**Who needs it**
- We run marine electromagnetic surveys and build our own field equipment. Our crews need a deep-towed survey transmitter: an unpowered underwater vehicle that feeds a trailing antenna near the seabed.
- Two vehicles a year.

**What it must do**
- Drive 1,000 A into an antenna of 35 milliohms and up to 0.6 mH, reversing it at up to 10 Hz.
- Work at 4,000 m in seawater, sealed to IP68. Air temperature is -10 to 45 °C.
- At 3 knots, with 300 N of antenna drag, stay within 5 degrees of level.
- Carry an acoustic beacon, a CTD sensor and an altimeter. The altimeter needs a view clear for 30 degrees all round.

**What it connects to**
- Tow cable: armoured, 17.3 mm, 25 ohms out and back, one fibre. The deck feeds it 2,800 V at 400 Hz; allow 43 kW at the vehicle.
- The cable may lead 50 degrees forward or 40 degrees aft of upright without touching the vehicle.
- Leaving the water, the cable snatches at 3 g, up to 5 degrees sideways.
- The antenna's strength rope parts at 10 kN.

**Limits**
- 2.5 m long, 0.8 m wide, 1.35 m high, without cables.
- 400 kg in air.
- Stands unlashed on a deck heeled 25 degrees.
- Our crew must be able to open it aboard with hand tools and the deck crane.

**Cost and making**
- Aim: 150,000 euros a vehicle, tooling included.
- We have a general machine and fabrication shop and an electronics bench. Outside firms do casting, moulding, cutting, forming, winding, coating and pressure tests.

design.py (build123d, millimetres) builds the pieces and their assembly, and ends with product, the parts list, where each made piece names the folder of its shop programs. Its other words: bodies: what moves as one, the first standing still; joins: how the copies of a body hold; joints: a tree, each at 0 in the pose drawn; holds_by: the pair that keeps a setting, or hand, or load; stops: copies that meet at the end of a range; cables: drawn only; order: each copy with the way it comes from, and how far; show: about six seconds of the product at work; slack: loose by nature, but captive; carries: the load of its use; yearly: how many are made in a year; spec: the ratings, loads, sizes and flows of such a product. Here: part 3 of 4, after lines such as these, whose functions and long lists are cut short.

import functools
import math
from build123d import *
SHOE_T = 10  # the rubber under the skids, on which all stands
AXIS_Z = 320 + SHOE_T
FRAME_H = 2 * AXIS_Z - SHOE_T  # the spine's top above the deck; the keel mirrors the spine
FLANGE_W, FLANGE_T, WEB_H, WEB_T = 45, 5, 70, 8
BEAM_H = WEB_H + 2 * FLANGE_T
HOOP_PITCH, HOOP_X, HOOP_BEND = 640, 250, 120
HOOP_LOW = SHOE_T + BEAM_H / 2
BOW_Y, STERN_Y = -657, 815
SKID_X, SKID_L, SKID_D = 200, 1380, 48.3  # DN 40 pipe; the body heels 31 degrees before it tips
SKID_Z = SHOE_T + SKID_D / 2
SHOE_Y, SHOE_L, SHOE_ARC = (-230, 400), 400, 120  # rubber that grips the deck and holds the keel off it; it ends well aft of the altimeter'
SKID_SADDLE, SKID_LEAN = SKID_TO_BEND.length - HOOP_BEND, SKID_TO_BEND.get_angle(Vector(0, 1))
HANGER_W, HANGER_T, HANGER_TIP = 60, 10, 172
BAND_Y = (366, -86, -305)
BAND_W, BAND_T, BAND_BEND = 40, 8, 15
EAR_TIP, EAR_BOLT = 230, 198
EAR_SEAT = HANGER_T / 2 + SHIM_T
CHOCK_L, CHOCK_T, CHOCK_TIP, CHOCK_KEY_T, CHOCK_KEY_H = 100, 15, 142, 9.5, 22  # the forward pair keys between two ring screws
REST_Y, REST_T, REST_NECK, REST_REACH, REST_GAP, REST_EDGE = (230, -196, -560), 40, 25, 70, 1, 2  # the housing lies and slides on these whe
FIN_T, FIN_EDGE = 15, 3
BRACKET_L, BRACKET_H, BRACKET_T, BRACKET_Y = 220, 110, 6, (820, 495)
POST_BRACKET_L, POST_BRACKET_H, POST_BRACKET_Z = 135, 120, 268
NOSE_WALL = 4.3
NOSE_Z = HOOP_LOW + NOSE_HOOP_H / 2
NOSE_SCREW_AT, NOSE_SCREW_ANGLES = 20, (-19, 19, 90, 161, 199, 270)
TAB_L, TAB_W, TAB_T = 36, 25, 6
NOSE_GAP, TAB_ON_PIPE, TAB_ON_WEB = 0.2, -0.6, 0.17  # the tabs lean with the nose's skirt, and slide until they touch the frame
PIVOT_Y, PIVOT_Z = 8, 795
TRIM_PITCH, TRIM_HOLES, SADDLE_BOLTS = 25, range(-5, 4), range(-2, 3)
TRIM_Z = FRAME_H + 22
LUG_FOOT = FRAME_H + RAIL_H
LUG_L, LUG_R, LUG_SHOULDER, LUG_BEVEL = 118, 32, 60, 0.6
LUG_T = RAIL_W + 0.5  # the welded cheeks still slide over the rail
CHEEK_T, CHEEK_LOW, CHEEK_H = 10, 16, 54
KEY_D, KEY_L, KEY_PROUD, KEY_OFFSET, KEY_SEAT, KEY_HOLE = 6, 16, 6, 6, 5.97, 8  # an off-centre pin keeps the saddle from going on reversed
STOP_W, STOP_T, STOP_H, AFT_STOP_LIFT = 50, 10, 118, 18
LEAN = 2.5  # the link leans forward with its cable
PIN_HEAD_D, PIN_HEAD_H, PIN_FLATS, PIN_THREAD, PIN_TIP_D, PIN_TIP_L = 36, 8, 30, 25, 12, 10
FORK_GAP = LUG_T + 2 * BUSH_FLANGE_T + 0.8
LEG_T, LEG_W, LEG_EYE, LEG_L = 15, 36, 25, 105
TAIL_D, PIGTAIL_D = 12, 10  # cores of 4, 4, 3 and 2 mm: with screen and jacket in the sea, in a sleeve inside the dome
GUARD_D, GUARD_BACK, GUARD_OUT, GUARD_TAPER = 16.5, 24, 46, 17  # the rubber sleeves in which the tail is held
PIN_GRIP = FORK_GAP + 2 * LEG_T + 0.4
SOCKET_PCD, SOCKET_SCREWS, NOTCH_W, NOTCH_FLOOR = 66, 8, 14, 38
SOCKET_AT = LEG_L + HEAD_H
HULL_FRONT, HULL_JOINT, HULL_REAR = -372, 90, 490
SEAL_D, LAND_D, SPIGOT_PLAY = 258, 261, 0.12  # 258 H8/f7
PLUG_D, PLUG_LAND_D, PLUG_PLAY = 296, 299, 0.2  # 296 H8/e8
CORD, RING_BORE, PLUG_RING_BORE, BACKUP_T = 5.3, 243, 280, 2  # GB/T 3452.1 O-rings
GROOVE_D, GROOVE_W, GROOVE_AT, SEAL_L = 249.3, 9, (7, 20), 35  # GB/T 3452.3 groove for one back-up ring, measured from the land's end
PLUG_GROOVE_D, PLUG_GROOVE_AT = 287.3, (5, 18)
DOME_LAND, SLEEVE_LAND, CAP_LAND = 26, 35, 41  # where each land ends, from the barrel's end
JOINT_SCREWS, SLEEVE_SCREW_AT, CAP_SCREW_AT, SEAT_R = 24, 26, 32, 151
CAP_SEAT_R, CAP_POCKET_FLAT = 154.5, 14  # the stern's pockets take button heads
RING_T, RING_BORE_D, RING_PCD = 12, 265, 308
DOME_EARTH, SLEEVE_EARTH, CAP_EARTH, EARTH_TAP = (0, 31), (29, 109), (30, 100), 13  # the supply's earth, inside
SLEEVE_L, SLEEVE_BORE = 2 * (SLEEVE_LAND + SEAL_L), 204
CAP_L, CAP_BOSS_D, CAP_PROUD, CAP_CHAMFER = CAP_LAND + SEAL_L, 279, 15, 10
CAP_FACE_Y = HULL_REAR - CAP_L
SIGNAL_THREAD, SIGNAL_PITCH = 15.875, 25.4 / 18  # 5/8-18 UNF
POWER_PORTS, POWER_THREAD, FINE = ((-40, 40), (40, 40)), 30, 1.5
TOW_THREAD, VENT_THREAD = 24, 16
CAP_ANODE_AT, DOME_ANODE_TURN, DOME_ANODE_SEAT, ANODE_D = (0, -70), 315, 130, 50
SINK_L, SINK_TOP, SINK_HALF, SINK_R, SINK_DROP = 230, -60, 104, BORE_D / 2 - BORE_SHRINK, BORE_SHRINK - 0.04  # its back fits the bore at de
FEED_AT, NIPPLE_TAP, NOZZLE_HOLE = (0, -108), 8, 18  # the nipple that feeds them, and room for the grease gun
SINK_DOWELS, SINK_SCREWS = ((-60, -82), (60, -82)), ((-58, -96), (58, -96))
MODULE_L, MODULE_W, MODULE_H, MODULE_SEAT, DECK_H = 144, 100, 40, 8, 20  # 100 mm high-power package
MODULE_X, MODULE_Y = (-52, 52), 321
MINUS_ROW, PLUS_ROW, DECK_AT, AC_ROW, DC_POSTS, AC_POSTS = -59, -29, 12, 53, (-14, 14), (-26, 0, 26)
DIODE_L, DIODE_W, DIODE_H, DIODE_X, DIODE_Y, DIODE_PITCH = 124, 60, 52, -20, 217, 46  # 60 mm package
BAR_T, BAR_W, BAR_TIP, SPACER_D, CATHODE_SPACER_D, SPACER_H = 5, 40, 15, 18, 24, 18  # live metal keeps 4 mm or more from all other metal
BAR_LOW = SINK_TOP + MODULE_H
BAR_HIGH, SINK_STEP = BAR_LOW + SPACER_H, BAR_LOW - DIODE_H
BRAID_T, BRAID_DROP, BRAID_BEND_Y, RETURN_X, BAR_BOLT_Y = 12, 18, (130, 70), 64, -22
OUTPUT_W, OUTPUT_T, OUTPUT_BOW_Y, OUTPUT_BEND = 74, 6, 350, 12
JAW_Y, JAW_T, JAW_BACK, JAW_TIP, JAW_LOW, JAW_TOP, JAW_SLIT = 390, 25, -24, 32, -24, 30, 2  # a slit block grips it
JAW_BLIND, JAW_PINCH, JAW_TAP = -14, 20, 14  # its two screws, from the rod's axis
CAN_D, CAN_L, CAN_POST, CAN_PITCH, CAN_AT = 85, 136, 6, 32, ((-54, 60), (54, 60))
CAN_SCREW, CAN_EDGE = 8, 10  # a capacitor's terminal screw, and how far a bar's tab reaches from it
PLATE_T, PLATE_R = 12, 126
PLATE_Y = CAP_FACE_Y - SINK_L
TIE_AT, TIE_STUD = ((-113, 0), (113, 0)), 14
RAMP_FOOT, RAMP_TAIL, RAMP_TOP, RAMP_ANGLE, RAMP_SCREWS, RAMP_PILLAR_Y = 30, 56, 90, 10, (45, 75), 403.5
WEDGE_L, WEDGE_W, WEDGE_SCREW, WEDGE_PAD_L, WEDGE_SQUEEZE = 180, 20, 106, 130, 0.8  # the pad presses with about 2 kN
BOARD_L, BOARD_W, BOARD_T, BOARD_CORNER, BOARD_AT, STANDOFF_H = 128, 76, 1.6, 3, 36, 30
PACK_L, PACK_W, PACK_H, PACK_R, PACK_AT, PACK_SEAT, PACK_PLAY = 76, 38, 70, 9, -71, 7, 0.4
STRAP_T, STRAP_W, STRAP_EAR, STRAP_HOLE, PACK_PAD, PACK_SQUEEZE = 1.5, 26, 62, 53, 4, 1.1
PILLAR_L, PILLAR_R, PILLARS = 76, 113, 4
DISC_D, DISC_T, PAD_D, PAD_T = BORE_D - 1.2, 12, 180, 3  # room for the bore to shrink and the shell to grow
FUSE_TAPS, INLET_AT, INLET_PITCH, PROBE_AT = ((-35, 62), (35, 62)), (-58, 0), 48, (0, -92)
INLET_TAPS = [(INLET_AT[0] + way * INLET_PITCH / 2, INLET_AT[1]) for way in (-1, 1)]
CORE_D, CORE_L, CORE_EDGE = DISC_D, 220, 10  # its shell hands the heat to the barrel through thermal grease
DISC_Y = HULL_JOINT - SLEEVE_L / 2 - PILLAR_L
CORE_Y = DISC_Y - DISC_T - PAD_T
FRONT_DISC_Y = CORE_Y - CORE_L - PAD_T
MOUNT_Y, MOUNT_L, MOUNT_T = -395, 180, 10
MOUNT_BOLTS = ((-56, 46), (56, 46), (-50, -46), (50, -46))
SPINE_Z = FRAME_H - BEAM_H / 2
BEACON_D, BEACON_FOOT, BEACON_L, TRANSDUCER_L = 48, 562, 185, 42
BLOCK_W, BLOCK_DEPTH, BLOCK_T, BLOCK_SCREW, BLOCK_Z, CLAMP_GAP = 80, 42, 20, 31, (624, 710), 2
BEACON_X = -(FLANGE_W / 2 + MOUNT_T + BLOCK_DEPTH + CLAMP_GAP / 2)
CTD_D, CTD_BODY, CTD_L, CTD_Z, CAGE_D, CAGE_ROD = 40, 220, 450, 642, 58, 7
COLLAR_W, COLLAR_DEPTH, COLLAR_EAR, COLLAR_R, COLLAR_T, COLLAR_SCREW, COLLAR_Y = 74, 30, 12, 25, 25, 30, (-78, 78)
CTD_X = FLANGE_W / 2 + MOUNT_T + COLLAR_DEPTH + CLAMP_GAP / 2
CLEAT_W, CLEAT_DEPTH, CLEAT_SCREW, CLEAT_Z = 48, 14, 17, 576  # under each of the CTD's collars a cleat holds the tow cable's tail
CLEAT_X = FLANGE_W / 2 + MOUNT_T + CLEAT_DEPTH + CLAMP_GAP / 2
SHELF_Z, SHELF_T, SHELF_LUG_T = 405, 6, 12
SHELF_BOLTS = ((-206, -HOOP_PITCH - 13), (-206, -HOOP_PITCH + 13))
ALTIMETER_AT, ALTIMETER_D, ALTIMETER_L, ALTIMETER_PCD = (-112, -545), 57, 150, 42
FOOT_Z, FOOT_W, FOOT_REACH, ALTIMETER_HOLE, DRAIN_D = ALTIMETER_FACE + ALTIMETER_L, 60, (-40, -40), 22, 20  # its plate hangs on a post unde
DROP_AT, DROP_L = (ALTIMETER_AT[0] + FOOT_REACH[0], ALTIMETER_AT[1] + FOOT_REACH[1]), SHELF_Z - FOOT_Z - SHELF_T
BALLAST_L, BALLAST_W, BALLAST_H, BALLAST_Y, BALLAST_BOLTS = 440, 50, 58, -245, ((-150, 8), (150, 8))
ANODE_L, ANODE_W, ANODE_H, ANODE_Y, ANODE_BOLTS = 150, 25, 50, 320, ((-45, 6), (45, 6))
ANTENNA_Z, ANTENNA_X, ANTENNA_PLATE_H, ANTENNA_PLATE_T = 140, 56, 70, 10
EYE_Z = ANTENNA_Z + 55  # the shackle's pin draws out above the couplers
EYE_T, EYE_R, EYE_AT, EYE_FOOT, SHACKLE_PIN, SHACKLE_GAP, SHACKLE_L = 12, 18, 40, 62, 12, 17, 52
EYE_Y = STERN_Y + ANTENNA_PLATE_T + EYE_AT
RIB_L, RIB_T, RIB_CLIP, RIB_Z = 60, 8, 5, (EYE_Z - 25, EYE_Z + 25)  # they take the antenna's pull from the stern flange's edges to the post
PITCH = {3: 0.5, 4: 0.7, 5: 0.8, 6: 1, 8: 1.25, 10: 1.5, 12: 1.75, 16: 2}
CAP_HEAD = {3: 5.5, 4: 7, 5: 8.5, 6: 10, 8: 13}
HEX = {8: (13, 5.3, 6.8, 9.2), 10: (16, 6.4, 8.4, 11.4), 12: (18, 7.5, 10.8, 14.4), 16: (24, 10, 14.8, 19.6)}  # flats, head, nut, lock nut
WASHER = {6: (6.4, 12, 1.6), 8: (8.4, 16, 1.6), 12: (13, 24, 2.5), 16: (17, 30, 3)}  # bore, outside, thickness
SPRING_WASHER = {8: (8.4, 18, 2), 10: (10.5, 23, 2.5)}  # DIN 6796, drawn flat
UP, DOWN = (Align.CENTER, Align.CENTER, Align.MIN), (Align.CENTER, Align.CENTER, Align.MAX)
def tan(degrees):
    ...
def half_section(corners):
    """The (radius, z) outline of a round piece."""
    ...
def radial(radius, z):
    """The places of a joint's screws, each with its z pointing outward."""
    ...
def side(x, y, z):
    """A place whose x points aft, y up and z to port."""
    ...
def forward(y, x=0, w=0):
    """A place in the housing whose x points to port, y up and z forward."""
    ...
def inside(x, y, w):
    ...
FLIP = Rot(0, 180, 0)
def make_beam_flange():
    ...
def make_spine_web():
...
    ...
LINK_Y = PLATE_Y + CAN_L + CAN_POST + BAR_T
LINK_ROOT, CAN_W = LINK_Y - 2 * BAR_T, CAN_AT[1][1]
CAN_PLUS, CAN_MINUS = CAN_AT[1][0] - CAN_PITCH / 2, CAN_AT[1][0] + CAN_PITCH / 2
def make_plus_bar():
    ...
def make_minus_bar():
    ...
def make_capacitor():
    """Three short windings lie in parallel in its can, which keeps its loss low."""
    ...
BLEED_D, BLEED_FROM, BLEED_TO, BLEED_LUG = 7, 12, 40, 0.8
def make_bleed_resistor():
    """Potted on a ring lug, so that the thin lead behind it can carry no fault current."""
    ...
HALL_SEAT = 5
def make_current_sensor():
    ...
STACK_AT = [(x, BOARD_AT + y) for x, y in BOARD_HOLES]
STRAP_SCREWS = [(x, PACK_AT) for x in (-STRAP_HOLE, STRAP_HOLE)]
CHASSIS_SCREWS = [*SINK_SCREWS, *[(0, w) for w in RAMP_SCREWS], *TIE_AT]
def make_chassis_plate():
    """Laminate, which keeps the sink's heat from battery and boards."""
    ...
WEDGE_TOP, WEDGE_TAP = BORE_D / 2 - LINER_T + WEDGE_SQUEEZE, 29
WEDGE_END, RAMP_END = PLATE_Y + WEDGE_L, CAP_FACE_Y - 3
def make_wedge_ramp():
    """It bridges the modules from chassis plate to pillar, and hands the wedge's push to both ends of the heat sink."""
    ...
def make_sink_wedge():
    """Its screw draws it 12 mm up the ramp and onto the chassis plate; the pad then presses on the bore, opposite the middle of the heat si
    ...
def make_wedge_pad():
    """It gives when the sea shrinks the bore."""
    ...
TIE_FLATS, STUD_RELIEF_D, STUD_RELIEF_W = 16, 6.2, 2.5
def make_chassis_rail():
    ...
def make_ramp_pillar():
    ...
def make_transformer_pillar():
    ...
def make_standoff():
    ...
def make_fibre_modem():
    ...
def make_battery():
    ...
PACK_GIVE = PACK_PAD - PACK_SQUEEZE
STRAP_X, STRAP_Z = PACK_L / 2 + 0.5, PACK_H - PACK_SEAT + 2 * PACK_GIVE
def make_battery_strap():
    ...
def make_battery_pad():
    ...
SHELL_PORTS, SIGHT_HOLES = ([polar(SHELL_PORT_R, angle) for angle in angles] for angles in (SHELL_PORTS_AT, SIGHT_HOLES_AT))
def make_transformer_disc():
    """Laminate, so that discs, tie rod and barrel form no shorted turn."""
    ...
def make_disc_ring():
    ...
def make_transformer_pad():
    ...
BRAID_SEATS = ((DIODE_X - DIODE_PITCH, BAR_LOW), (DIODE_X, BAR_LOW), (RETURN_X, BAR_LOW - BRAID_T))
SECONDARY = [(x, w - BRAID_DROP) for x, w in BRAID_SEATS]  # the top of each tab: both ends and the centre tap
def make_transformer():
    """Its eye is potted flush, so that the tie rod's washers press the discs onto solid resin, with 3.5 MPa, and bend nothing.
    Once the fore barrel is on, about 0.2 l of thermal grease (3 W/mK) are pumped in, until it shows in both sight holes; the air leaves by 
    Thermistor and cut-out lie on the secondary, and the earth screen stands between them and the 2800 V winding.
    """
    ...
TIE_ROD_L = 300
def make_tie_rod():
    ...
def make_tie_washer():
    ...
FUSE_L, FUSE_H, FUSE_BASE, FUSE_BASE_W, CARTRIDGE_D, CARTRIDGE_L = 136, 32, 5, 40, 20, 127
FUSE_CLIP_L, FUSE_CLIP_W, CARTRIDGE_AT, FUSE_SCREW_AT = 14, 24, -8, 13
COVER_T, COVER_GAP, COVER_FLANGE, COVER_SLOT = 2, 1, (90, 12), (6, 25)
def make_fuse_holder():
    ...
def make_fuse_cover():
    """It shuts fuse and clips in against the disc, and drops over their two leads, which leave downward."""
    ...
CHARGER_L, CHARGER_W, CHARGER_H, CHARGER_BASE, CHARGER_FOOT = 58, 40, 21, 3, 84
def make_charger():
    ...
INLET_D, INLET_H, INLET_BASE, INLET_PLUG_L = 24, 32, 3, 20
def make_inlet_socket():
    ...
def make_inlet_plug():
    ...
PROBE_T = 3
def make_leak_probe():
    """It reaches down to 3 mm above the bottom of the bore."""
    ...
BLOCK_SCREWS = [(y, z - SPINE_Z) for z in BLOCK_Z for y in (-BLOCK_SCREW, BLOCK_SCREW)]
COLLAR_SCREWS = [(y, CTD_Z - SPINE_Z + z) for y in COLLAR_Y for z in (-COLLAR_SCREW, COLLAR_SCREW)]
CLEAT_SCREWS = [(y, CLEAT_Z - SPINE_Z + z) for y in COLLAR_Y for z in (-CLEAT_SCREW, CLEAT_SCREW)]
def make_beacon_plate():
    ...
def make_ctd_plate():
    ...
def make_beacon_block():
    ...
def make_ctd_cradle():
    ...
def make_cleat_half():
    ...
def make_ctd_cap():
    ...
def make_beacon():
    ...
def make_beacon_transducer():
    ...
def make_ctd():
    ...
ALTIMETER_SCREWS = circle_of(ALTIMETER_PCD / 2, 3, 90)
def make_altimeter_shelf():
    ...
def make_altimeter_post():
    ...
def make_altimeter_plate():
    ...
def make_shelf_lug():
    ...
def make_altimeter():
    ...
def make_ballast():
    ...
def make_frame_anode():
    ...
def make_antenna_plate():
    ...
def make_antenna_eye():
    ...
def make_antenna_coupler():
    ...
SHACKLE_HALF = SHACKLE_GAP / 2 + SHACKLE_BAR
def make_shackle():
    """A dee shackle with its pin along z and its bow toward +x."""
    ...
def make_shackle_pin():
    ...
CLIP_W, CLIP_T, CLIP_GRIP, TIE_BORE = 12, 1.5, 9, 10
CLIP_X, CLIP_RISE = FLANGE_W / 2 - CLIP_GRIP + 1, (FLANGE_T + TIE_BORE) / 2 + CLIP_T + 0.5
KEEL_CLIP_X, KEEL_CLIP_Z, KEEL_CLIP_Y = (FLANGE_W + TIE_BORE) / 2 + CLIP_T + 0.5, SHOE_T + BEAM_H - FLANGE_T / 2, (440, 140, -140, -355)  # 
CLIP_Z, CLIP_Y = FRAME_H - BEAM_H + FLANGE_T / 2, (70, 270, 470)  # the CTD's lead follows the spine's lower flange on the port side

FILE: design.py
def edge_clip(tie_at):
    """It grips a flange's edge, and its tie the lead."""
    with BuildPart() as clip:
        with BuildSketch():
            with Locations((FLANGE_W / 2 + CLIP_T, 0)):
                Rectangle(CLIP_GRIP + CLIP_T, FLANGE_T + 2 * CLIP_T, align=(Align.MAX, Align.CENTER))
            Rectangle(FLANGE_W, FLANGE_T, mode=Mode.SUBTRACT)
            with Locations(tie_at):
                Circle(TIE_BORE / 2 + 1)
                Circle(TIE_BORE / 2, mode=Mode.SUBTRACT)
        extrude(amount=CLIP_W / 2, both=True)
    return clip.part


def make_lead_clip():
    return edge_clip((CLIP_X, CLIP_RISE))


def make_keel_clip():
    return edge_clip((KEEL_CLIP_X, 0))


# ================================================================ standard parts
def key_socket(flats, top, depth):
    with BuildSketch(Plane.XY.offset(top)) as sketch:
        RegularPolygon(flats / 2, 6, major_radius=False)
    extrude(sketch.sketch, -depth, mode=Mode.SUBTRACT)


def shank(size, length):
    return [(0, -length), (size / 2 - 0.1 * size, -length), (size / 2, 0.1 * size - length)]


@functools.cache
def cap_screw(size, length):
    r = CAP_HEAD[size] / 2
    with BuildPart() as screw:
        revolve(half_section([*shank(size, length), (size / 2, 0), (r, 0), (r, 0.9 * size), (0.9 * r, size), (0, size)]), Axis.Z)
        key_socket(0.78 * size, size, 0.55 * size)
    return screw.part


@functools.cache
def button_screw(size, length):
    r, height = 0.875 * size, 0.55 * size
    with BuildPart() as screw:
        revolve(half_section([*shank(size, length), (size / 2, 0), (r, 0), (r, 0.15 * height), (0.9 * r, 0.4 * height), (0.7 * r, 0.75 * height), (0.45 * r, height), (0, height)]), Axis.Z)
        key_socket(size / 2 + 1, height, size / 3)
    return screw.part


def countersunk_screw(length):
    with BuildPart() as screw:
        revolve(half_section([*shank(8, length), (4, -4.96), (8.96, 0), (0, 0)]), Axis.Z)
        key_socket(5, 0, 3.5)
    return screw.part


@functools.cache
def hex_bolt(size, length):
    with BuildPart() as bolt:
        revolve(half_section([*shank(size, length), (size / 2, 0), (0, 0)]), Axis.Z)
        hexagon(*HEX[size][:2])
    return bolt.part


@functools.cache
def nut(size, lock=True):
    flats, _, height, locked = HEX[size]
    with BuildPart() as part:
        hexagon(flats, height)
        if lock:
            with Locations((0, 0, height)):
                Cone(0.47 * flats, 0.4 * flats, locked - height, align=UP)
        Hole(size / 2)
    return part.part


@functools.cache
def washer(size):
    bore, outside, thickness = WASHER[size]
    return tube(outside, bore, thickness)


@functools.cache
def spring_washer(size):
    bore, outside, thickness = SPRING_WASHER[size]
    return tube(outside, bore, thickness)


@functools.cache
def dowel_pin(diameter, length):
    with BuildPart() as dowel:
        Cylinder(diameter / 2, length, align=UP)
        chamfer(dowel.edges().filter_by(GeomType.CIRCLE), 0.6)
    return dowel.part


# ================================================================ places
def across(x, y, z):
    """A place for a flat bar that runs aft and lies flat."""
    return Pos(x, y, z) * Rot(0, 0, 90)


def standing(y, z, turn=0):
    """A place for a flat bar that runs up, with its width across the frame, or along it when turned."""
    return Pos(0, y, z) * Rot(0, 0, 90 + turn) * Rot(0, -90, 0)


def athwart(y, z):
    """Both places, port first, of a half that is drawn to port."""
    return [Pos(0, y, z) * Rot(0, 0, turn) * Rot(90, 0, 0) for turn in (0, 180)]


def either_side(y, z, offset):
    """Both places, starboard first, that face outward so far from the middle."""
    return [side(0, y, z) * turn * Pos(0, 0, offset) for turn in (FLIP, Location())]


def on_spring(size):
    return Pos(0, 0, SPRING_WASHER[size][2])


LINK = Pos(0, PIVOT_Y, PIVOT_Z) * Rot(LEAN, 0, 0)
SOCKET = LINK * Pos(0, 0, SOCKET_AT)
NOSE = forward(BOW_Y - NOSE_GAP, 0, NOSE_Z - AXIS_Z)
TAB_PLACES = [NOSE * place.location * Pos(TAB_ON_PIPE if angle % 90 else TAB_ON_WEB, 0, 0) for angle, place in zip(NOSE_SCREW_ANGLES, NOSE_SCREWS)]
STERN_FACE = forward(HULL_REAR + CAP_PROUD)
CHASSIS_FACE_Y = PLATE_Y - PLATE_T
STACK_Y = [CHASSIS_FACE_Y - k * (STANDOFF_H + BOARD_T) for k in range(4)]
CAP_SCREW_PLACES = [forward(HULL_REAR - CAP_SCREW_AT) * place for place in radial(CAP_SEAT_R, 0)]
JOINT_SCREW_PLACES = [forward(y) * place for y in (HULL_JOINT + SLEEVE_SCREW_AT, HULL_JOINT - SLEEVE_SCREW_AT) for place in radial(SEAT_R, 0)]
# Each seal as (the y of its groove's wet side, the way the sea pushes), joint by joint from aft forward.
SEALS = [(HULL_JOINT + way * (SLEEVE_LAND + at), way) for way in (1, -1) for at in GROOVE_AT]
PLUG_SEALS = [(y + way * (land + at), way) for y, way, land in ((HULL_REAR, -1, CAP_LAND), (HULL_FRONT, 1, DOME_LAND)) for at in PLUG_GROOVE_AT]
FIN_SIDE, EAR_SIDE, SADDLE_SIDE, FORK_SIDE = FIN_T / 2 + BRACKET_T, EAR_SEAT + BAND_T, LUG_T / 2 + CHEEK_T, FORK_GAP / 2 + LEG_T
MOUNT_SIDE = FLANGE_W / 2 + MOUNT_T
BLOCK_PLACES = [side(2 * BEACON_X + MOUNT_SIDE, MOUNT_Y + y, SPINE_Z + z) * FLIP for y, z in BLOCK_SCREWS]
COLLAR_PLACES = [side(CTD_X + CLAMP_GAP / 2 + COLLAR_EAR, MOUNT_Y + y, SPINE_Z + z) for y, z in COLLAR_SCREWS]
BOW, FRONT_FACE_Y = forward(HULL_FRONT), FRONT_DISC_Y - DISC_T
BLEED_AT = ((*PLUS_POSTS[2], BAR_HIGH + BAR_T), (*MINUS_POSTS[2], BAR_LOW + BAR_T))
PLUS_PLACES, MINUS_PLACES = ([inside(x, y, w + (BLEED_LUG if x == lug_x else 0)) for x, y in posts] for posts, (lug_x, _, w) in zip((PLUS_POSTS, MINUS_POSTS), BLEED_AT))
BLIND_PLACES, PINCH_PLACES = ([inside(*jaw_screw(port, at)) for port in POWER_PORTS] for at in (JAW_BLIND, JAW_PINCH))
TERMINAL_PLACES = MINUS_PLACES + [inside(x, y, BAR_LOW + OUTPUT_T) for x, y in OUTPUT_POSTS]
ROD_CLAMP_PLACES = [forward(JAW_Y - JAW_T, *POWER_PORTS[0]) * FLIP, forward(JAW_Y, *POWER_PORTS[1])]
DIODE_PLACES, TRANSFORMER_PLACES = [inside(x, DIODE_Y, w + BRAID_T) for x, w in BRAID_SEATS[:2]], [inside(x, BAR_BOLT_Y, w + BRAID_T) for x, w in SECONDARY]
RETURN_PLACE, CATHODE_PLACE = inside(RETURN_X, DIODE_Y, BAR_LOW + BAR_T), inside(CATHODE_X, DIODE_Y, BAR_HIGH + BAR_T)
CAN_PLACES = [forward(LINK_Y, way * x, CAN_W) * FLIP for way in (-1, 1) for x in (CAN_PLUS, CAN_MINUS)]
# Each earth and bonding lug lies on a seat that is masked from the anodising; those in the sea are sealed over.
EARTH_PLACES = [forward(HULL_FRONT - CAVITY_FLOOR, *DOME_EARTH) * FLIP, BOW * DOME_BOND, forward(HULL_JOINT - SLEEVE_L / 2, *SLEEVE_EARTH), forward(CAP_FACE_Y, *CAP_EARTH),
                STERN_FACE * Pos(*CAP_BOND) * FLIP, forward(HULL_REAR) * BARREL_BOND, forward(HULL_FRONT - RING_T, *RING_BOND)]
PROBE_PLACES = [forward(DISC_Y, *PROBE_AT) * FLIP, forward(FRONT_FACE_Y, *PROBE_AT)]
FUSE_PLACE, TIE_PLACES = forward(FRONT_FACE_Y, 0, FUSE_TAPS[0][1] - FUSE_SCREW_AT), (forward(DISC_Y) * FLIP, forward(FRONT_FACE_Y))
CHOCK_Y = (HULL_REAR + CHOCK_L / 2, HULL_FRONT - RING_T - CHOCK_L / 2)
CHOCK_PLACES, REST_PLACES = ([place for y in ys for place in either_side(y, AXIS_Z - EAR_BOLT, HANGER_T / 2 + grip)] for ys, grip in ((CHOCK_Y, CHOCK_T), (REST_Y, REST_NECK)))
ON_WASHER = Pos(0, 0, WASHER[6][2])
BALLAST_PLACES = [side(0, BALLAST_Y + y, HOOP_LOW + z) * turn * Pos(0, 0, WEB_T / 2 + BALLAST_W) for turn in (FLIP, Location()) for y, z in BALLAST_BOLTS]
CLEAT_PLACES = [forward(MOUNT_Y + y, CLEAT_X, CLEAT_Z - AXIS_Z) for y in COLLAR_Y]
CLEAT_SCREW_PLACES = [side(2 * CLEAT_X - MOUNT_SIDE, MOUNT_Y + y, SPINE_Z + z) for y, z in CLEAT_SCREWS]
PORT_LEG = LINK * side(FORK_GAP / 2, 0, 0)
GUARD_PLACES = [PORT_LEG * LEAD_HOLE.location, CLEAT_PLACES[0], CLEAT_PLACES[1] * FLIP]
EAR_BOLTS = [(y, AXIS_Z + w) for y in BAND_Y for w in (EAR_BOLT, -EAR_BOLT)]

if __name__ == "__main__":
    flange, hoop, nose_hoop, handle, skid, hanger = make_beam_flange(), make_hoop_half(), make_nose_hoop_half(), make_handle(), make_skid(), make_hanger()
    band, liner, bracket, post_bracket, tab = make_clamp_band(), make_band_liner(), make_fin_bracket(), make_post_bracket(), make_nose_tab()
    cheek, stop, bush, o_ring, backup = make_saddle_cheek(), make_stop_plate(), make_pivot_bush(), make_o_ring(), make_backup_ring()
    penetrator, connector, lock, igbt, driver = make_power_penetrator(), make_signal_connector(), make_locking_sleeve(), make_igbt_module(), make_driver_board()
    spacer, can, rail, pillar, standoff, strap = make_bar_spacer(), make_capacitor(), make_chassis_rail(), make_transformer_pillar(), make_standoff(), make_transformer_braid()
    disc, pad, disc_screw, block, cradle, ctd_cap = make_transformer_disc(), make_transformer_pad(), countersunk_screw(25), make_beacon_block(), make_ctd_cradle(), make_ctd_cap()

    ballast, anode, coupler, clip, bleed, battery_pad = make_ballast(), make_frame_anode(), make_antenna_coupler(), make_lead_clip(), make_bleed_resistor(), make_battery_pad()
    shim, chock, rest, button_anode, disc_ring, probe, keel_clip = make_band_shim(), make_chock(), make_housing_rest(), make_cap_anode(), make_disc_ring(), make_leak_probe(), make_keel_clip()
    end_ring, end_backup, guard, cleat, nipple, rod_clamp = make_end_o_ring(), make_end_backup_ring(), make_bend_guard(), make_cleat_half(), make_grease_nipple(), make_rod_clamp()
    tie_washer, rib, shoe = make_tie_washer(), make_stern_rib(), make_skid_shoe()
    assembly = Compound(children=[
        *[across(0, BOW_Y, z + k * (WEB_H + FLANGE_T) / 2) * flange for z in (HOOP_LOW, SPINE_Z) for k in (-1, 1)],  # Beam flange
        side(0, BOW_Y, HOOP_LOW) * make_keel_web(),  # Keel web-1
        side(0, BOW_Y, SPINE_Z) * make_spine_web(),  # Spine web-1
        standing(STERN_Y - BEAM_H / 2, SHOE_T + BEAM_H, 90) * make_post_web(),  # Post web-1
        standing(STERN_Y - BEAM_H + FLANGE_T / 2, SHOE_T + BEAM_H) * make_post_flange(),  # Post flange-1
        standing(STERN_Y - FLANGE_T / 2, SHOE_T) * make_stern_flange(),  # Stern flange-1
        *[Pos(0, STERN_Y - FLANGE_T, z) * turn * Pos(WEB_T / 2, 0, -RIB_T / 2) * rib for z in RIB_Z for turn in (Location(), FLIP)],  # Stern rib
        *[place * hoop for y in (0, HOOP_PITCH) for place in athwart(y, AXIS_Z)],  # Hoop half
        *[place * nose_hoop for place in athwart(-HOOP_PITCH, NOSE_Z)],  # Nose hoop half
        *[place * handle for y in (-HOOP_PITCH, HOOP_PITCH) for place in athwart(y, AXIS_Z)],  # Handle
        *[side(way * SKID_X, 0, SKID_Z) * Rot(-way * SKID_LEAN, 0, 0) * skid for way in (1, -1)],  # Skid
        *[forward(y, way * SKID_X, SKID_Z - AXIS_Z) * Rot(0, 0, -90) * shoe for way in (1, -1) for y in SHOE_Y],  # Skid shoe
        *[side(0, y, AXIS_Z) * Rot(0, 0, turn) * Pos(0, KEEL_TOP, -HANGER_T / 2) * hanger for ys, turn in ((BAND_Y, 180), (BAND_Y + CHOCK_Y + REST_Y, 0)) for y in ys],  # Hanger
        *[place * chock for y in CHOCK_Y for place in either_side(y, AXIS_Z, HANGER_T / 2)],  # Chock
        *[place * rest for y in REST_Y for place in athwart(y, AXIS_Z)],  # Housing rest
        *[place * washer(12) for place in REST_PLACES + CHOCK_PLACES],  # Keel washer
        *[place * Pos(0, 0, WASHER[12][2]) * hex_bolt(12, 90) for place in REST_PLACES[::2]],  # Rest bolt
        *[place * Pos(0, 0, WASHER[12][2]) * hex_bolt(12, 65) for place in CHOCK_PLACES[::2]],  # Chock bolt
        *[place * Pos(0, 0, WASHER[12][2]) * nut(12) for place in (REST_PLACES + CHOCK_PLACES)[1::2]],  # Keel nut
        *[place * Rot(0, 0, turn) * shim for y in BAND_Y for turn in (0, 180) for place in either_side(y, AXIS_Z, HANGER_T / 2)],  # Band shim
        *[place * band for y in BAND_Y for place in athwart(y, AXIS_Z)],  # Clamp band
        *[place * liner for y in BAND_Y for place in athwart(y, AXIS_Z)],  # Band liner
        *[side(-EAR_SIDE, y, z) * FLIP * hex_bolt(12, 50) for y, z in EAR_BOLTS],  # Band bolt
        *[side(EAR_SIDE, y, z) * nut(12) for y, z in EAR_BOLTS],  # Band nut
        side(-FIN_T / 2, STERN_Y, FRAME_H) * make_fin(),  # Fin-1
        *[side(x, y, FRAME_H) * bracket for x in (-FIN_SIDE, FIN_T / 2) for y in BRACKET_Y],  # Fin bracket
        *[side(x, STERN_Y, POST_BRACKET_Z) * post_bracket for x in (-FIN_SIDE, FIN_T / 2)],  # Post bracket
        *[side(-FIN_SIDE, y, z) * FLIP * hex_bolt(8, 40) for y, z in FIN_BOLTS],  # Fin bolt
        *[side(FIN_SIDE, y, z) * nut(8) for y, z in FIN_BOLTS],  # Fin nut
        NOSE * make_nose(),  # Nose-1
        *[place * Pos(0, 0, -NOSE_WALL - TAB_T - 0.05) * tab for place in TAB_PLACES],  # Nose tab
        *[place * washer(6) for place in TAB_PLACES],  # Nose washer
        *[place * ON_WASHER * button_screw(6, 12) for place in TAB_PLACES],  # Nose screw
        side(0, PIVOT_Y, TRIM_Z) * make_trim_rail(),  # Trim rail-1
        side(0, PIVOT_Y, PIVOT_Z) * make_tow_lug(),  # Tow lug-1
        *[side(x, PIVOT_Y, TRIM_Z) * cheek for x in (-SADDLE_SIDE, LUG_T / 2)],  # Saddle cheek
        *[standing(PIVOT_Y + k * (LUG_L + STOP_T) / 2, LUG_FOOT + lift) * stop for k, lift in ((-1, 0), (1, AFT_STOP_LIFT))],  # Stop plate
        Pos(KEY_OFFSET, PIVOT_Y + KEY_AT[0], LUG_FOOT - KEY_PROUD) * dowel_pin(KEY_D, KEY_L),  # Saddle dowel-1
        *[side(SADDLE_SIDE, PIVOT_Y + k * TRIM_PITCH, TRIM_Z) * hex_bolt(10, 80) for k in SADDLE_BOLTS],  # Saddle bolt
        *[side(-SADDLE_SIDE, PIVOT_Y + k * TRIM_PITCH, TRIM_Z) * FLIP * nut(10) for k in SADDLE_BOLTS],  # Saddle nut
        *[side(0, PIVOT_Y, PIVOT_Z) * turn * Pos(0, 0, LUG_T / 2) * bush for turn in (Location(), FLIP)],  # Pivot bush
        LINK * side(-FORK_SIDE, 0, 0) * make_fork_leg(),  # Fork leg-1
        PORT_LEG * make_port_fork_leg(),  # Port fork leg-1
        *[place * guard for place in GUARD_PLACES],  # Bend guard
        SOCKET * make_fork_head(),  # Fork head-1
        SOCKET * make_cable_socket(),  # Cable socket-1
        SOCKET * make_resin_cone(),  # Resin cone-1
        *[SOCKET * Pos(x, y, NOTCH_FLOOR) * cap_screw(8, 50) for x, y in SOCKET_HOLES],  # Socket screw
        side(FORK_SIDE, PIVOT_Y, PIVOT_Z) * make_tow_pin(),  # Tow pin-1
        side(FORK_SIDE - PIN_GRIP, PIVOT_Y, PIVOT_Z) * FLIP * washer(16),  # Pin washer-1
        side(FORK_SIDE - PIN_GRIP - WASHER[16][2], PIVOT_Y, PIVOT_Z) * FLIP * nut(16),  # Pin nut-1
        Pos(FORK_SIDE - SPLIT_PIN_AT, PIVOT_Y, PIVOT_Z + PIN_TIP_D / 2 + 0.3) * Rot(0, 0, 90) * make_split_pin(),  # Split pin-1
        forward(HULL_JOINT) * make_fore_barrel(),  # Fore barrel-1
        forward(HULL_REAR) * make_aft_barrel(),  # Aft barrel-1
        forward(HULL_JOINT) * make_coupling_sleeve(),  # Coupling sleeve-1
        forward(CAP_FACE_Y) * make_stern_cap(),  # Stern cap-1
        forward(HULL_FRONT) * make_bow_dome(),  # Bow dome-1
        forward(HULL_FRONT) * make_retaining_ring(),  # Retaining ring-1
        *[forward(HULL_FRONT - RING_T, x, w) * cap_screw(6, 25) for x, w in RING_HOLES],  # Ring screw
        *[place * cap_screw(8, 35) for place in JOINT_SCREW_PLACES],  # Joint screw
        *[place * button_screw(8, 20) for place in CAP_SCREW_PLACES],  # Stern screw
        *[forward(y + way * (GROOVE_W - BACKUP_T) / 2) * o_ring for y, way in SEALS],  # O-ring
        *[forward(y + way * (GROOVE_W - BACKUP_T / 2) + BACKUP_T / 2) * backup for y, way in SEALS],  # Back-up ring
        *[forward(y + way * (GROOVE_W - BACKUP_T) / 2) * end_ring for y, way in PLUG_SEALS],  # End O-ring
        *[forward(y + way * (GROOVE_W - BACKUP_T / 2) + BACKUP_T / 2) * end_backup for y, way in PLUG_SEALS],  # End back-up ring
        BOW * VENT * make_vent_plug(),  # Vent plug-1
        STERN_FACE * Pos(*RELIEF_PORT) * FLIP * make_relief_valve(),  # Relief valve-1
        forward(HULL_FRONT - DOME_TOP) * make_tow_penetrator(),  # Tow penetrator-1
        forward(HULL_FRONT - DOME_TOP - TOW_NOSE) * make_tow_plug(),  # Tow plug-1
        *[place * washer(6) for place in EARTH_PLACES],  # Earth washer
        *[place * ON_WASHER * cap_screw(6, 12) for place in EARTH_PLACES[:-2]],  # Earth screw
        EARTH_PLACES[-2] * ON_WASHER * cap_screw(6, 10),  # Barrel earth screw-1
        EARTH_PLACES[-1] * ON_WASHER * cap_screw(6, 25),  # Ring earth screw-1
        *[STERN_FACE * Pos(*at) * FLIP * penetrator for at in POWER_PORTS],  # Power penetrator
        *[STERN_FACE * Pos(*at) * FLIP * connector for at in SIGNAL_PORTS],  # Signal connector
        *[STERN_FACE * Pos(*at, -SLEEVE_AT) * FLIP * lock for at in SIGNAL_PORTS],  # Locking sleeve
        *[place * button_anode for place in (STERN_FACE * Pos(*CAP_ANODE_AT) * FLIP, BOW * DOME_ANODE)],  # Cap anode
        forward(CAP_FACE_Y) * make_heat_sink(),  # Heat sink-1
        *[forward(CAP_FACE_Y + DOWEL_L / 2, *at) * dowel_pin(DOWEL_D, DOWEL_L) for at in SINK_DOWELS],  # Sink dowel
        inside(DIODE_X, DIODE_Y, SINK_STEP) * make_diode_module(),  # Diode module-1
        *[inside(x, MODULE_Y, SINK_TOP) * igbt for x in MODULE_X],  # IGBT module
        *[inside(x, y, w + MODULE_SEAT) * cap_screw(6, 20) for x, y, w in MODULE_SCREWS],  # Module screw
        *[inside(x, MODULE_Y + DECK_AT, SINK_TOP + DECK_H) * driver for x in MODULE_X],  # Driver board
        *[inside(x0 + x, MODULE_Y + y, SINK_TOP + DECK_H + BOARD_T) * cap_screw(3, 8) for x0 in MODULE_X for x, y in DECK_POSTS],  # Driver screw
        inside(*SINK_STUDS[1]) * make_insulator(),  # Insulator-1
        *[inside(x, 0, w) * strap for x, w in BRAID_SEATS],  # Transformer braid
        inside(MODULE_X[0], 0, 0) * make_starboard_output_braid(),  # Starboard output braid-1
        inside(MODULE_X[1], 0, 0) * make_port_output_braid(),  # Port output braid-1
        inside(0, 0, 0) * make_plus_bar(),  # Plus bar-1
        inside(0, 0, 0) * make_minus_bar(),  # Minus bar-1
        *[inside(*at, BAR_LOW) * spacer for at in PLUS_POSTS],  # Bar spacer
        inside(CATHODE_X, DIODE_Y, BAR_LOW) * make_cathode_spacer(),  # Cathode spacer-1
        *[inside(*at) * bleed for at in BLEED_AT],  # Bleed resistor
        *[place * spring_washer(8) for place in TERMINAL_PLACES + PLUS_PLACES + BLIND_PLACES + PINCH_PLACES],  # Terminal washer
        *[place * on_spring(8) * cap_screw(8, 20) for place in TERMINAL_PLACES + BLIND_PLACES],  # Terminal screw
        *[place * on_spring(8) * cap_screw(8, 35) for place in PLUS_PLACES],  # Spacer screw
        *[place * spring_washer(10) for place in (*TRANSFORMER_PLACES, CATHODE_PLACE, *DIODE_PLACES, RETURN_PLACE)],  # Bar washer
        *[place * on_spring(10) * hex_bolt(10, 35) for place in (*TRANSFORMER_PLACES, CATHODE_PLACE)],  # Bar bolt
        *[place * on_spring(10) * hex_bolt(10, 25) for place in DIODE_PLACES],  # Diode bolt
        RETURN_PLACE * on_spring(10) * hex_bolt(10, 30),  # Insulator bolt-1
        *[forward(PLATE_Y, *at) * can for at in CAN_AT],  # Capacitor
        *[place * spring_washer(CAN_SCREW) for place in CAN_PLACES],  # Capacitor washer
        *[place * on_spring(CAN_SCREW) * cap_screw(CAN_SCREW, 20) for place in CAN_PLACES],  # Capacitor screw with thread lock
        *[forward(CHASSIS_FACE_Y + PACK_SEAT, *at) * nut(12, False) for at in CAN_AT],  # Capacitor nut
        *[place * rod_clamp for place in ROD_CLAMP_PLACES],  # Rod clamp
        *[place * on_spring(8) * cap_screw(8, 55) for place in PINCH_PLACES],  # Pinch screw
        forward(CAP_FACE_Y, *POWER_PORTS[0]) * make_current_sensor(),  # Current sensor-1
        *[forward(CAP_FACE_Y - HALL_SEAT, *at) * cap_screw(4, 12) for at in HALL_SCREWS],  # Sensor screw
        *[forward(CAP_FACE_Y, *at) * rail for at in TIE_AT],  # Chassis rail
        forward(PLATE_Y) * make_chassis_plate(),  # Chassis plate-1
        *[forward(CHASSIS_FACE_Y, *at) * washer(8) for at in (*CHASSIS_SCREWS, (0, WEDGE_SCREW))],  # Chassis washer
        *[forward(CHASSIS_FACE_Y - WASHER[8][2], *at) * cap_screw(8, 25) for at in CHASSIS_SCREWS],  # Chassis screw
        inside(*SINK_STUDS[0]) * make_ramp_pillar(),  # Ramp pillar-1
        side(0, 0, AXIS_Z) * make_wedge_ramp(),  # Wedge ramp-1
        inside(0, RAMP_PILLAR_Y, RAMP_TAIL) * cap_screw(8, 40),  # Ramp screw-1
        side(0, 0, AXIS_Z) * make_sink_wedge(),  # Sink wedge-1
        inside(0, WEDGE_END, WEDGE_TOP) * make_wedge_pad(),  # Wedge pad-1
        forward(CHASSIS_FACE_Y - WASHER[8][2], 0, WEDGE_SCREW) * cap_screw(8, 40),  # Wedge screw-1
        *[forward(y, *at) * standoff for y in STACK_Y[:3] for at in STACK_AT],  # Standoff
        forward(STACK_Y[1] + BOARD_T, 0, BOARD_AT) * make_measuring_board(),  # Measuring board-1
        forward(STACK_Y[2] + BOARD_T, 0, BOARD_AT) * make_control_board(),  # Control board-1
        forward(STACK_Y[3] + BOARD_T, 0, BOARD_AT) * make_fibre_modem(),  # Fibre modem-1
        *[forward(STACK_Y[3], *at) * cap_screw(3, 8) for at in STACK_AT],  # Stack screw
        forward(CHASSIS_FACE_Y + PACK_SEAT - PACK_GIVE, 0, PACK_AT) * make_battery(),  # Battery-1
        *[forward(CHASSIS_FACE_Y + y, 0, PACK_AT) * battery_pad for y in (PACK_PAD - STRAP_Z, PACK_SEAT)],  # Battery pad
        forward(CHASSIS_FACE_Y, 0, PACK_AT) * make_battery_strap(),  # Battery strap-1
        *[forward(CHASSIS_FACE_Y - STRAP_T, *at) * cap_screw(4, 12) for at in STRAP_SCREWS],  # Strap screw
        *[forward(DISC_Y + PILLAR_L, *at) * pillar for at in PILLAR_AT],  # Transformer pillar
        *[forward(y) * disc for y in (DISC_Y, FRONT_DISC_Y)],  # Transformer disc
        *[forward(y - DISC_T / 2) * disc_ring for y in (DISC_Y, FRONT_DISC_Y)],  # Disc ring
        *[forward(DISC_Y - DISC_T, *at) * disc_screw for at in PILLAR_AT],  # Disc screw
        *[forward(y) * pad for y in (DISC_Y - DISC_T, FRONT_DISC_Y + PAD_T)],  # Transformer pad
        forward(CORE_Y) * make_transformer(),  # Transformer-1
        forward(CORE_Y - (CORE_L + TIE_ROD_L) / 2) * make_tie_rod(),  # Tie rod-1
        *[place * nipple for place in (forward(PLATE_Y, *FEED_AT), *[forward(CORE_Y - CORE_L, *at) for at in SHELL_PORTS])],  # Grease nipple
        *[place * tie_washer for place in TIE_PLACES],  # Tie washer
        *[place * Pos(0, 0, WASHER[16][2]) * nut(16) for place in TIE_PLACES],  # Tie nut
        *[inside(x, BAR_BOLT_Y, w - BAR_T) * FLIP * nut(10) for x, w in SECONDARY],  # Bar nut
        FUSE_PLACE * make_fuse_holder(),  # Fuse holder-1
        FUSE_PLACE * make_fuse_cover(),  # Fuse cover-1
        *[forward(FRONT_FACE_Y - FUSE_BASE - COVER_T, *at) * cap_screw(4, 16) for at in FUSE_TAPS],  # Fuse screw
        forward(FRONT_FACE_Y, *INLET_AT) * make_inlet_socket(),  # Inlet socket-1
        *[forward(FRONT_FACE_Y - INLET_BASE, *at) * cap_screw(4, 12) for at in INLET_TAPS],  # Inlet screw
        forward(FRONT_FACE_Y - INLET_H, *INLET_AT) * make_inlet_plug(),  # Inlet plug-1
        forward(DISC_Y, 0, FUSE_TAPS[0][1]) * FLIP * make_charger(),  # Charger-1
        *[forward(DISC_Y + CHARGER_BASE, *at) * FLIP * cap_screw(4, 12) for at in FUSE_TAPS],  # Charger screw
        *[place * probe for place in PROBE_PLACES],  # Leak probe
        *[place * Pos(0, 0, PROBE_T) * cap_screw(4, 12) for place in PROBE_PLACES],  # Probe screw
        side(-MOUNT_SIDE, MOUNT_Y, SPINE_Z) * make_beacon_plate(),  # Beacon plate-1
        side(FLANGE_W / 2, MOUNT_Y, SPINE_Z) * make_ctd_plate(),  # CTD plate-1
        *[side(-MOUNT_SIDE, MOUNT_Y + y, SPINE_Z + z) * FLIP * hex_bolt(10, 65) for y, z in MOUNT_BOLTS],  # Mount bolt
        *[Pos(BEACON_X, MOUNT_Y, z) * Rot(0, 0, turn) * block for turn in (-90, 90) for z in BLOCK_Z],  # Beacon block
        *[place * washer(6) for place in BLOCK_PLACES],  # Block washer
        *[place * ON_WASHER * cap_screw(6, 100) for place in BLOCK_PLACES],  # Block screw
        Pos(BEACON_X, MOUNT_Y, BEACON_FOOT) * make_beacon(),  # Beacon-1
        Pos(BEACON_X, MOUNT_Y, BEACON_FOOT + BEACON_L) * make_beacon_transducer(),  # Beacon transducer-1
        *[forward(MOUNT_Y + y, CTD_X, CTD_Z - AXIS_Z) * Rot(0, 0, 90) * cradle for y in COLLAR_Y],  # CTD cradle
        *[forward(MOUNT_Y + y, CTD_X, CTD_Z - AXIS_Z) * Rot(0, 0, -90) * ctd_cap for y in COLLAR_Y],  # CTD cap
        *[place * washer(6) for place in COLLAR_PLACES],  # Collar washer
        *[place * ON_WASHER * cap_screw(6, 55) for place in COLLAR_PLACES],  # Collar screw
        forward(MOUNT_Y, CTD_X, CTD_Z - AXIS_Z) * make_ctd(),  # CTD-1
        *[place * Rot(0, 0, turn) * cleat for turn in (90, -90) for place in CLEAT_PLACES],  # Cleat half
        *[place * washer(6) for place in CLEAT_SCREW_PLACES],  # Cleat washer
        *[place * ON_WASHER * cap_screw(6, 40) for place in CLEAT_SCREW_PLACES],  # Cleat screw
        Pos(-HOOP_X, -HOOP_PITCH, SHELF_Z - SHELF_LUG_T) * make_shelf_lug(),  # Shelf lug-1
        Pos(*DROP_AT, SHELF_Z) * make_altimeter_shelf(),  # Altimeter shelf-1
        Pos(*DROP_AT, SHELF_Z - DROP_L) * make_altimeter_post(),  # Altimeter post-1
        Pos(*ALTIMETER_AT, FOOT_Z) * make_altimeter_plate(),  # Altimeter plate-1
        *[Pos(*at, SHELF_Z + SHELF_T) * cap_screw(8, 16) for at in SHELF_BOLTS],  # Shelf screw with thread lock
        Pos(*ALTIMETER_AT, FOOT_Z) * make_altimeter(),  # Altimeter-1
        *[Pos(*ALTIMETER_AT, FOOT_Z + SHELF_T) * Pos(*at) * cap_screw(5, 16) for at in ALTIMETER_SCREWS],  # Altimeter screw
        *[side(0, BALLAST_Y, HOOP_LOW) * turn * Pos(0, 0, WEB_T / 2) * ballast for turn in (Location(), FLIP)],  # Ballast
        *[place * washer(12) for place in BALLAST_PLACES],  # Ballast washer
        *[place * Pos(0, 0, WASHER[12][2]) * hex_bolt(12, 130) for place in BALLAST_PLACES[:2]],  # Ballast bolt
        *[place * Pos(0, 0, WASHER[12][2]) * nut(12) for place in BALLAST_PLACES[2:]],  # Ballast nut
        *[side(0, ANODE_Y, HOOP_LOW) * turn * Pos(0, 0, WEB_T / 2) * anode for turn in (Location(), FLIP)],  # Frame anode
        *[side(-WEB_T / 2 - ANODE_W, ANODE_Y + y, HOOP_LOW + z) * FLIP * hex_bolt(10, 75) for y, z in ANODE_BOLTS],  # Anode bolt
        *[side(WEB_T / 2 + ANODE_W, ANODE_Y + y, HOOP_LOW + z) * nut(10) for y, z in ANODE_BOLTS],  # Anode nut
        forward(STERN_Y + ANTENNA_PLATE_T, 0, ANTENNA_Z - AXIS_Z) * make_antenna_plate(),  # Antenna plate-1
        side(-EYE_T / 2, EYE_Y, EYE_Z) * make_antenna_eye(),  # Antenna eye-1
        *[forward(STERN_Y + ANTENNA_PLATE_T, x, ANTENNA_Z - AXIS_Z) * FLIP * coupler for x in (-ANTENNA_X, ANTENNA_X)],  # Antenna coupler
        side(0, EYE_Y, EYE_Z) * make_shackle(),  # Shackle-1
        side(SHACKLE_HALF, EYE_Y, EYE_Z) * make_shackle_pin(),  # Shackle pin-1
        *[forward(y, 0, CLIP_Z - AXIS_Z) * clip for y in CLIP_Y],  # Lead clip

        *[forward(y, 0, KEEL_CLIP_Z - AXIS_Z) * FLIP * keel_clip for y in KEEL_CLIP_Y],  # Keel clip
    ])


# ================================================================ product
PORT, STARBOARD, AFT, AHEAD, ABOVE, BELOW = [1, 0, 0], [-1, 0, 0], [0, 1, 0], [0, -1, 0], [0, 0, 1], [0, 0, -1]
STEEL, HULL_ALLOY, CHASSIS_ALLOY = "stainless steel 316", "aluminium 7075-T6", "aluminium 6061-T6"
OLIVE, YELLOW, BRIGHT, DULL = "#6b6440 anodised aluminium", "#f0cc10 plastic", "stainless steel", "#62666a stainless steel"


def made(material, finish, *names):
    return {name: {"folder": name.lower().replace(" ", "_"), "material": material, "finish": finish} for name in names}


def fasteners(**sizes):
    """All are of A4 stainless steel. In tapped holes they get thread lock; those of the housing's joints get isolating paste, and those of the nose a nylon patch."""
    return {name.replace("_", " "): {"bought": size, "material": STEEL, "finish": BRIGHT} for name, size in sizes.items()}


def unit(name, material, finish, grams, threads=()):
    return {"bought": name, "material": material, "finish": finish, "grams": grams, **({"threads": list(threads)} if threads else {})}


def thread(male, size, start, length, pitch=None, way=-1):
    return {"male": male, "d": size, "pitch": pitch or PITCH[size], "from": list(start), "to": [start[0], start[1], start[2] + way * length]}


def copies(name, *numbers):
    """copies("Pin", 3) names the first three; copies("Pin", 2, 4) the second to the fourth."""
    first, last = numbers if len(numbers) == 2 else (1, numbers[0])
    return [f"{name}-{k}" for k in range(first, last + 1)]


def put(names, way=None, travel=60):
    return {"put": [names] if isinstance(names, str) else names, **({"from": list(way), "travel": travel} if way else {})}


def axis_of(place):
    return [round(v, 5) for v in Plane(place).z_dir]


def joined(how, first, *others):
    return [[first, other, how] for other in others]


def run(body, corners, radius):
    """(body, point, way) along a lead that runs straight between its corners and rounds each; body may be a list, one name a corner."""
    points = [Vector(c) for c in corners]
    bodies = [body] * len(points) if isinstance(body, str) else body
    ways = [(b - a).normalized() for a, b in zip(points, points[1:])]
    through = [(bodies[0], points[0], ways[0])]
    for name, point, come, go in zip(bodies[1:], points[1:], ways, ways[1:]):
        reach = radius * tan(come.get_angle(go) / 2)
        through += [(name, point - come * reach, come), (name, point + go * reach, go)]
    return [*through, (bodies[-1], points[-1], ways[-1])]


def lead(diameter, finish, through):
    kept = [p for p, before in zip(through, [None, *through]) if before is None or (p[1] - before[1]).length > 0.5]
    return {"d": diameter, "finish": finish, "through": [[name, [round(v, 2) for v in at], [round(v, 4) for v in way]] for name, at, way in kept]}


def cable(diameter, finish, body, corners, radius=None):
    return lead(diameter, finish, run(body, corners, radius or 3.3 * diameter))


def wire(diameter, finish, *corners):
    """A lead inside the housing, through (x, y, w)."""
    return cable(diameter, finish, "frame", [(x, y, AXIS_Z + w) for x, y, w in corners])


def on_link(x, y, z):
    return tuple((LINK * Pos(x, y, z)).position)


def spacer_threads(length):
    return [thread(True, 8, (0, 0, -STUD_RELIEF_W), TIE_STUD - STUD_RELIEF_W), thread(False, 8, (0, 0, length), TIE_TAP)]


def swing(lift):
    """How far from upright the fork's legs meet a stop plate's top edge."""
    rise = LUG_FOOT + lift + STOP_H - PIVOT_Z
    return math.degrees(math.atan2(LUG_L / 2, rise) - math.asin(LEG_W / 2 / math.hypot(LUG_L / 2, rise)))


TOW_RANGE = [round(-swing(AFT_STOP_LIFT) - LEAN, 2), round(swing(0) - LEAN, 2)]
ALONG_LINK = axis_of(LINK)
BEACON, CONNECTOR, SHACKLE = "acoustic positioning beacon, 4000 m, with its own battery", "wet-mate connector 8 way, 5/8-18, with plug and locking sleeve", "dee shackle 10 mm, 1 t, with screw pin"

PIECES = {
    **made(STEEL, BRIGHT, "Beam flange", "Keel web", "Spine web", "Post web", "Post flange", "Stern flange", "Stern rib", "Hoop half", "Nose hoop half", "Handle", "Skid", "Hanger", "Clamp band", "Band shim", "Nose tab",
           "Trim rail", "Tow lug", "Saddle cheek", "Stop plate", "Fork leg", "Port fork leg", "Fork head", "Cable socket", "Tow pin", "CTD plate", "Shelf lug", "Altimeter shelf", "Antenna plate", "Antenna eye",
           "Altimeter post", "Altimeter plate"),
    **made(STEEL, DULL, "Fin bracket", "Post bracket", "Beacon plate"),
    **made(HULL_ALLOY, OLIVE, "Fore barrel", "Aft barrel", "Coupling sleeve", "Stern cap", "Bow dome"),
    **made(HULL_ALLOY, "#1c1c1c anodised aluminium", "Retaining ring"),
    **made(CHASSIS_ALLOY, "aluminium", "Sink wedge", "Wedge ramp", "Ramp pillar", "Chassis rail", "Transformer pillar"),
    **made("aluminium 5052-H32", "aluminium", "Battery strap"),
    **made("copper", "copper", "Heat sink"),
    **made("copper", "tin", "Plus bar", "Minus bar", "Bar spacer", "Cathode spacer", "Rod clamp"),
    **made("phosphor bronze", "bronze", "Pivot bush"),
    **made("HDPE", YELLOW, "Fin"),
    **made("ASA", YELLOW, "Nose"),
    **made("acetal (POM)", "white plastic", "Beacon block", "CTD cradle", "CTD cap"),
    **made("acetal (POM)", "black plastic", "Chock", "Housing rest", "Cleat half"),
    **made("phenolic laminate", "#6a4326 plastic", "Transformer disc", "Chassis plate"),
    **made("rubber EPDM", "black rubber", "Band liner", "Wedge pad", "Transformer pad"),  # 40 Shore A
    **made("rubber CR", "black rubber", "Skid shoe"),  # 60 Shore A
    **made("foam", "black rubber", "Battery pad"),
    **made("FR4", "green", "Driver board", "Control board", "Measuring board"),
    **fasteners(Band_bolt="ISO4017 M12x50", Band_nut="ISO7040 M12", Fin_bolt="ISO4017 M8x40", Fin_nut="ISO7040 M8", Nose_washer="ISO7089 M6", Nose_screw="ISO7380 M6x12", Saddle_bolt="ISO4017 M10x80", Saddle_nut="ISO7040 M10",
                Socket_screw="ISO4762 M8x50", Pin_washer="ISO7089 M16", Pin_nut="ISO7040 M16", Ring_screw="ISO4762 M6x25", Joint_screw="ISO4762 M8x35 A4-80 with nylon locking patch", Stern_screw="ISO7380 M8x20", Barrel_earth_screw="ISO4762 M6x10", Sink_dowel="ISO2338 8x24",
                Saddle_dowel="ISO2338 6x16", Keel_washer="ISO7089 M12", Rest_bolt="ISO4017 M12x90", Chock_bolt="ISO4017 M12x65", Keel_nut="ISO7040 M12",
                Module_screw="ISO4762 M6x20", Driver_screw="ISO4762 M3x8", Terminal_screw="ISO4762 M8x20", Spacer_screw="ISO4762 M8x35", Earth_washer="ISO7089 M6", Earth_screw="ISO4762 M6x12", Ring_earth_screw="ISO4762 M6x25",
                Capacitor_screw_with_thread_lock="ISO4762 M8x20", Capacitor_nut="ISO4032 M12", Sensor_screw="ISO4762 M4x12", Chassis_washer="ISO7089 M8", Chassis_screw="ISO4762 M8x25", Ramp_screw="ISO4762 M8x40",
                Wedge_screw="ISO4762 M8x40", Stack_screw="ISO4762 M3x8", Strap_screw="ISO4762 M4x12", Disc_screw="ISO10642 M8x25", Tie_rod="ROD M16x300", Pinch_screw="ISO4762 M8x55", Tie_nut="ISO7040 M16",
                Bar_bolt="ISO4017 M10x35", Bar_nut="ISO7040 M10", Diode_bolt="ISO4017 M10x25", Insulator_bolt="ISO4017 M10x30", Inlet_screw="ISO4762 M4x12",
                Fuse_screw="ISO4762 M4x16", Charger_screw="ISO4762 M4x12", Probe_screw="ISO4762 M4x12", Mount_bolt="ISO4017 M10x65", Block_washer="ISO7089 M6", Block_screw="ISO4762 M6x100",
                Collar_washer="ISO7089 M6", Collar_screw="ISO4762 M6x55", Shelf_screw_with_thread_lock="ISO4762 M8x16", Altimeter_screw="ISO4762 M5x16", Ballast_washer="ISO7089 M12", Ballast_bolt="ISO4017 M12x130", Ballast_nut="ISO7040 M12",
                Cleat_washer="ISO7089 M6", Cleat_screw="ISO4762 M6x40", Anode_bolt="ISO4017 M10x75", Anode_nut="ISO7040 M10"),
    **{name: unit(f"conical spring washer DIN 6796 M{size}", "spring steel", "zinc steel", grams) for name, size, grams in (("Capacitor washer", CAN_SCREW, 3), ("Terminal washer", 8, 3), ("Bar washer", 10, 6))},
    "Tie washer": unit("large washer ISO 7093 M16", STEEL, BRIGHT, 41),
    **{name: {"bought": f"ORING {RING_BORE}x{CORD}", "material": "rubber NBR", "finish": "black rubber"} for name in ("O-ring", "Disc ring")},
    "Back-up ring": unit(f"back-up ring {GROOVE_D} x {SEAL_D} x {BACKUP_T}, NBR 90", "rubber NBR", "black rubber", 6),
    "End O-ring": {"bought": f"ORING {PLUG_RING_BORE}x{CORD}", "material": "rubber NBR", "finish": "black rubber"},
    "End back-up ring": unit(f"back-up ring {PLUG_GROOVE_D} x {PLUG_D} x {BACKUP_T}, NBR 90", "rubber NBR", "black rubber", 7),
    "Split pin": unit("split pin ISO 1234 3.2 x 22", STEEL, BRIGHT, 2) | {"set": True},
    "Resin cone": unit("socketing resin, poured round the splayed armour", "resin", "#55534e plastic", 90),
    "Bend guard": unit(f"tapered rubber bend-relief sleeve for a {TAIL_D} mm cable, {GUARD_BACK + GUARD_OUT} long", "rubber CR", "black rubber", 8),
    "Lead clip": unit("edge clip for a 5 mm flange, with cable tie", "PA6", "black plastic", 2),
    "Keel clip": unit("edge clip for a 5 mm flange, with cable tie on its back", "PA6", "black plastic", 2),
    "Grease nipple": unit("grease nipple DIN 71412 A M6 x 1", STEEL, BRIGHT, 3, [thread(True, 6, (0, 0, 0), NIPPLE_THREAD)]),
    "Vent plug": unit("vacuum port plug M16 x 1.5 with face seal", STEEL, BRIGHT, 75, [thread(True, VENT_THREAD, (0, 0, 0), 12, FINE)]),
    "Relief valve": unit("subsea pressure relief valve M16 x 1.5, opens outward at 0.7 bar, 6000 m, with face seal", "titanium grade 2", BRIGHT, 50, [thread(True, VENT_THREAD, (0, 0, 0), 12, FINE)]),
    "Tow penetrator": unit("electro-optical penetrator with dry-mate socket 3.3 kV 25 A, one fibre, M24 x 1.5, with face seal and pigtail", STEEL, BRIGHT, 450,
                           [thread(True, TOW_THREAD, (0, 0, 0), PORT_THREAD_L, FINE), thread(True, TOW_COUPLING, (0, 0, TOW_NOSE), COUPLING_L + 4, FINE)]),
    "Tow plug": unit("electro-optical dry-mate plug 3.3 kV 25 A, one fibre, 4000 m, field-installed", STEEL, "black rubber", 300, [thread(False, TOW_COUPLING, (0, 0, -COUPLING_L), COUPLING_L, FINE, way=1)]),
    "Inlet socket": unit("keyed flange socket 3.3 kV 25 A, two poles, earth and one fibre", "PBT-GF30 V0", "grey plastic", 40, [thread(True, INLET_D, (0, 0, INLET_H), COUPLING_L + 3, FINE)]),
    "Inlet plug": unit("keyed plug 3.3 kV 25 A, two poles, earth and one fibre", "PBT-GF30 V0", "grey plastic", 30, [thread(False, INLET_D, (0, 0, -COUPLING_L), COUPLING_L, FINE, way=1)]),
    "Power penetrator": unit("single-pole penetrator 1000 A, M30 x 1.5, 4000 m, with face seal and a dry-mate plug for its tail; its insulated copper rod ends bare and plain, 25 mm across", "copper", "black rubber", 950,
                             [thread(True, POWER_THREAD, (0, 0, 0), PORT_THREAD_L, FINE)]),
    "Signal connector": unit(CONNECTOR, "rubber CR", "black rubber", 180, [thread(True, SIGNAL_THREAD, (0, 0, 0), PORT_THREAD_L, SIGNAL_PITCH)]),
    "Locking sleeve": unit(CONNECTOR, "acetal (POM)", "#d42a24 plastic", 20),
    "Cap anode": unit("zinc button anode 50 mm with M8 stud", "zinc", "zinc", 310, [thread(True, 8, (0, 0, 0), TIE_STUD)]),
    "Frame anode": unit("zinc bar anode 150 x 50 x 25", "zinc", "zinc", 1280),
    "Ballast": unit("lead ballast bar 440 x 58 x 50, epoxy coated", "lead", "dark grey paint", 14000),
    "Diode module": unit("rectifier module, two diodes 1600 V 1100 A with common cathode, 60 mm package", "PBT-GF30", "#d8d6cc plastic", 1500,
                         [thread(False, 10, (x, y, DIODE_H), TERMINAL_TAP) for x, y in DIODE_TERMINALS]),
    "IGBT module": unit("IGBT half-bridge module 1200 V 1800 A, low saturation voltage, with thermistor, 144 x 100 package", "PBT-GF30", "#d8d6cc plastic", 1020,
                        [thread(False, 8, (x, y, MODULE_H), TERMINAL_TAP) for x, y in DC_TERMINALS + AC_TERMINALS] + [thread(False, 3, (x, y, DECK_H), 9) for x, y in DECK_POSTS]),
    "Transformer braid": unit("insulated copper braid 300 mm2 with pressed ends, 40 x 12 x 270", "copper", "tin", 800),
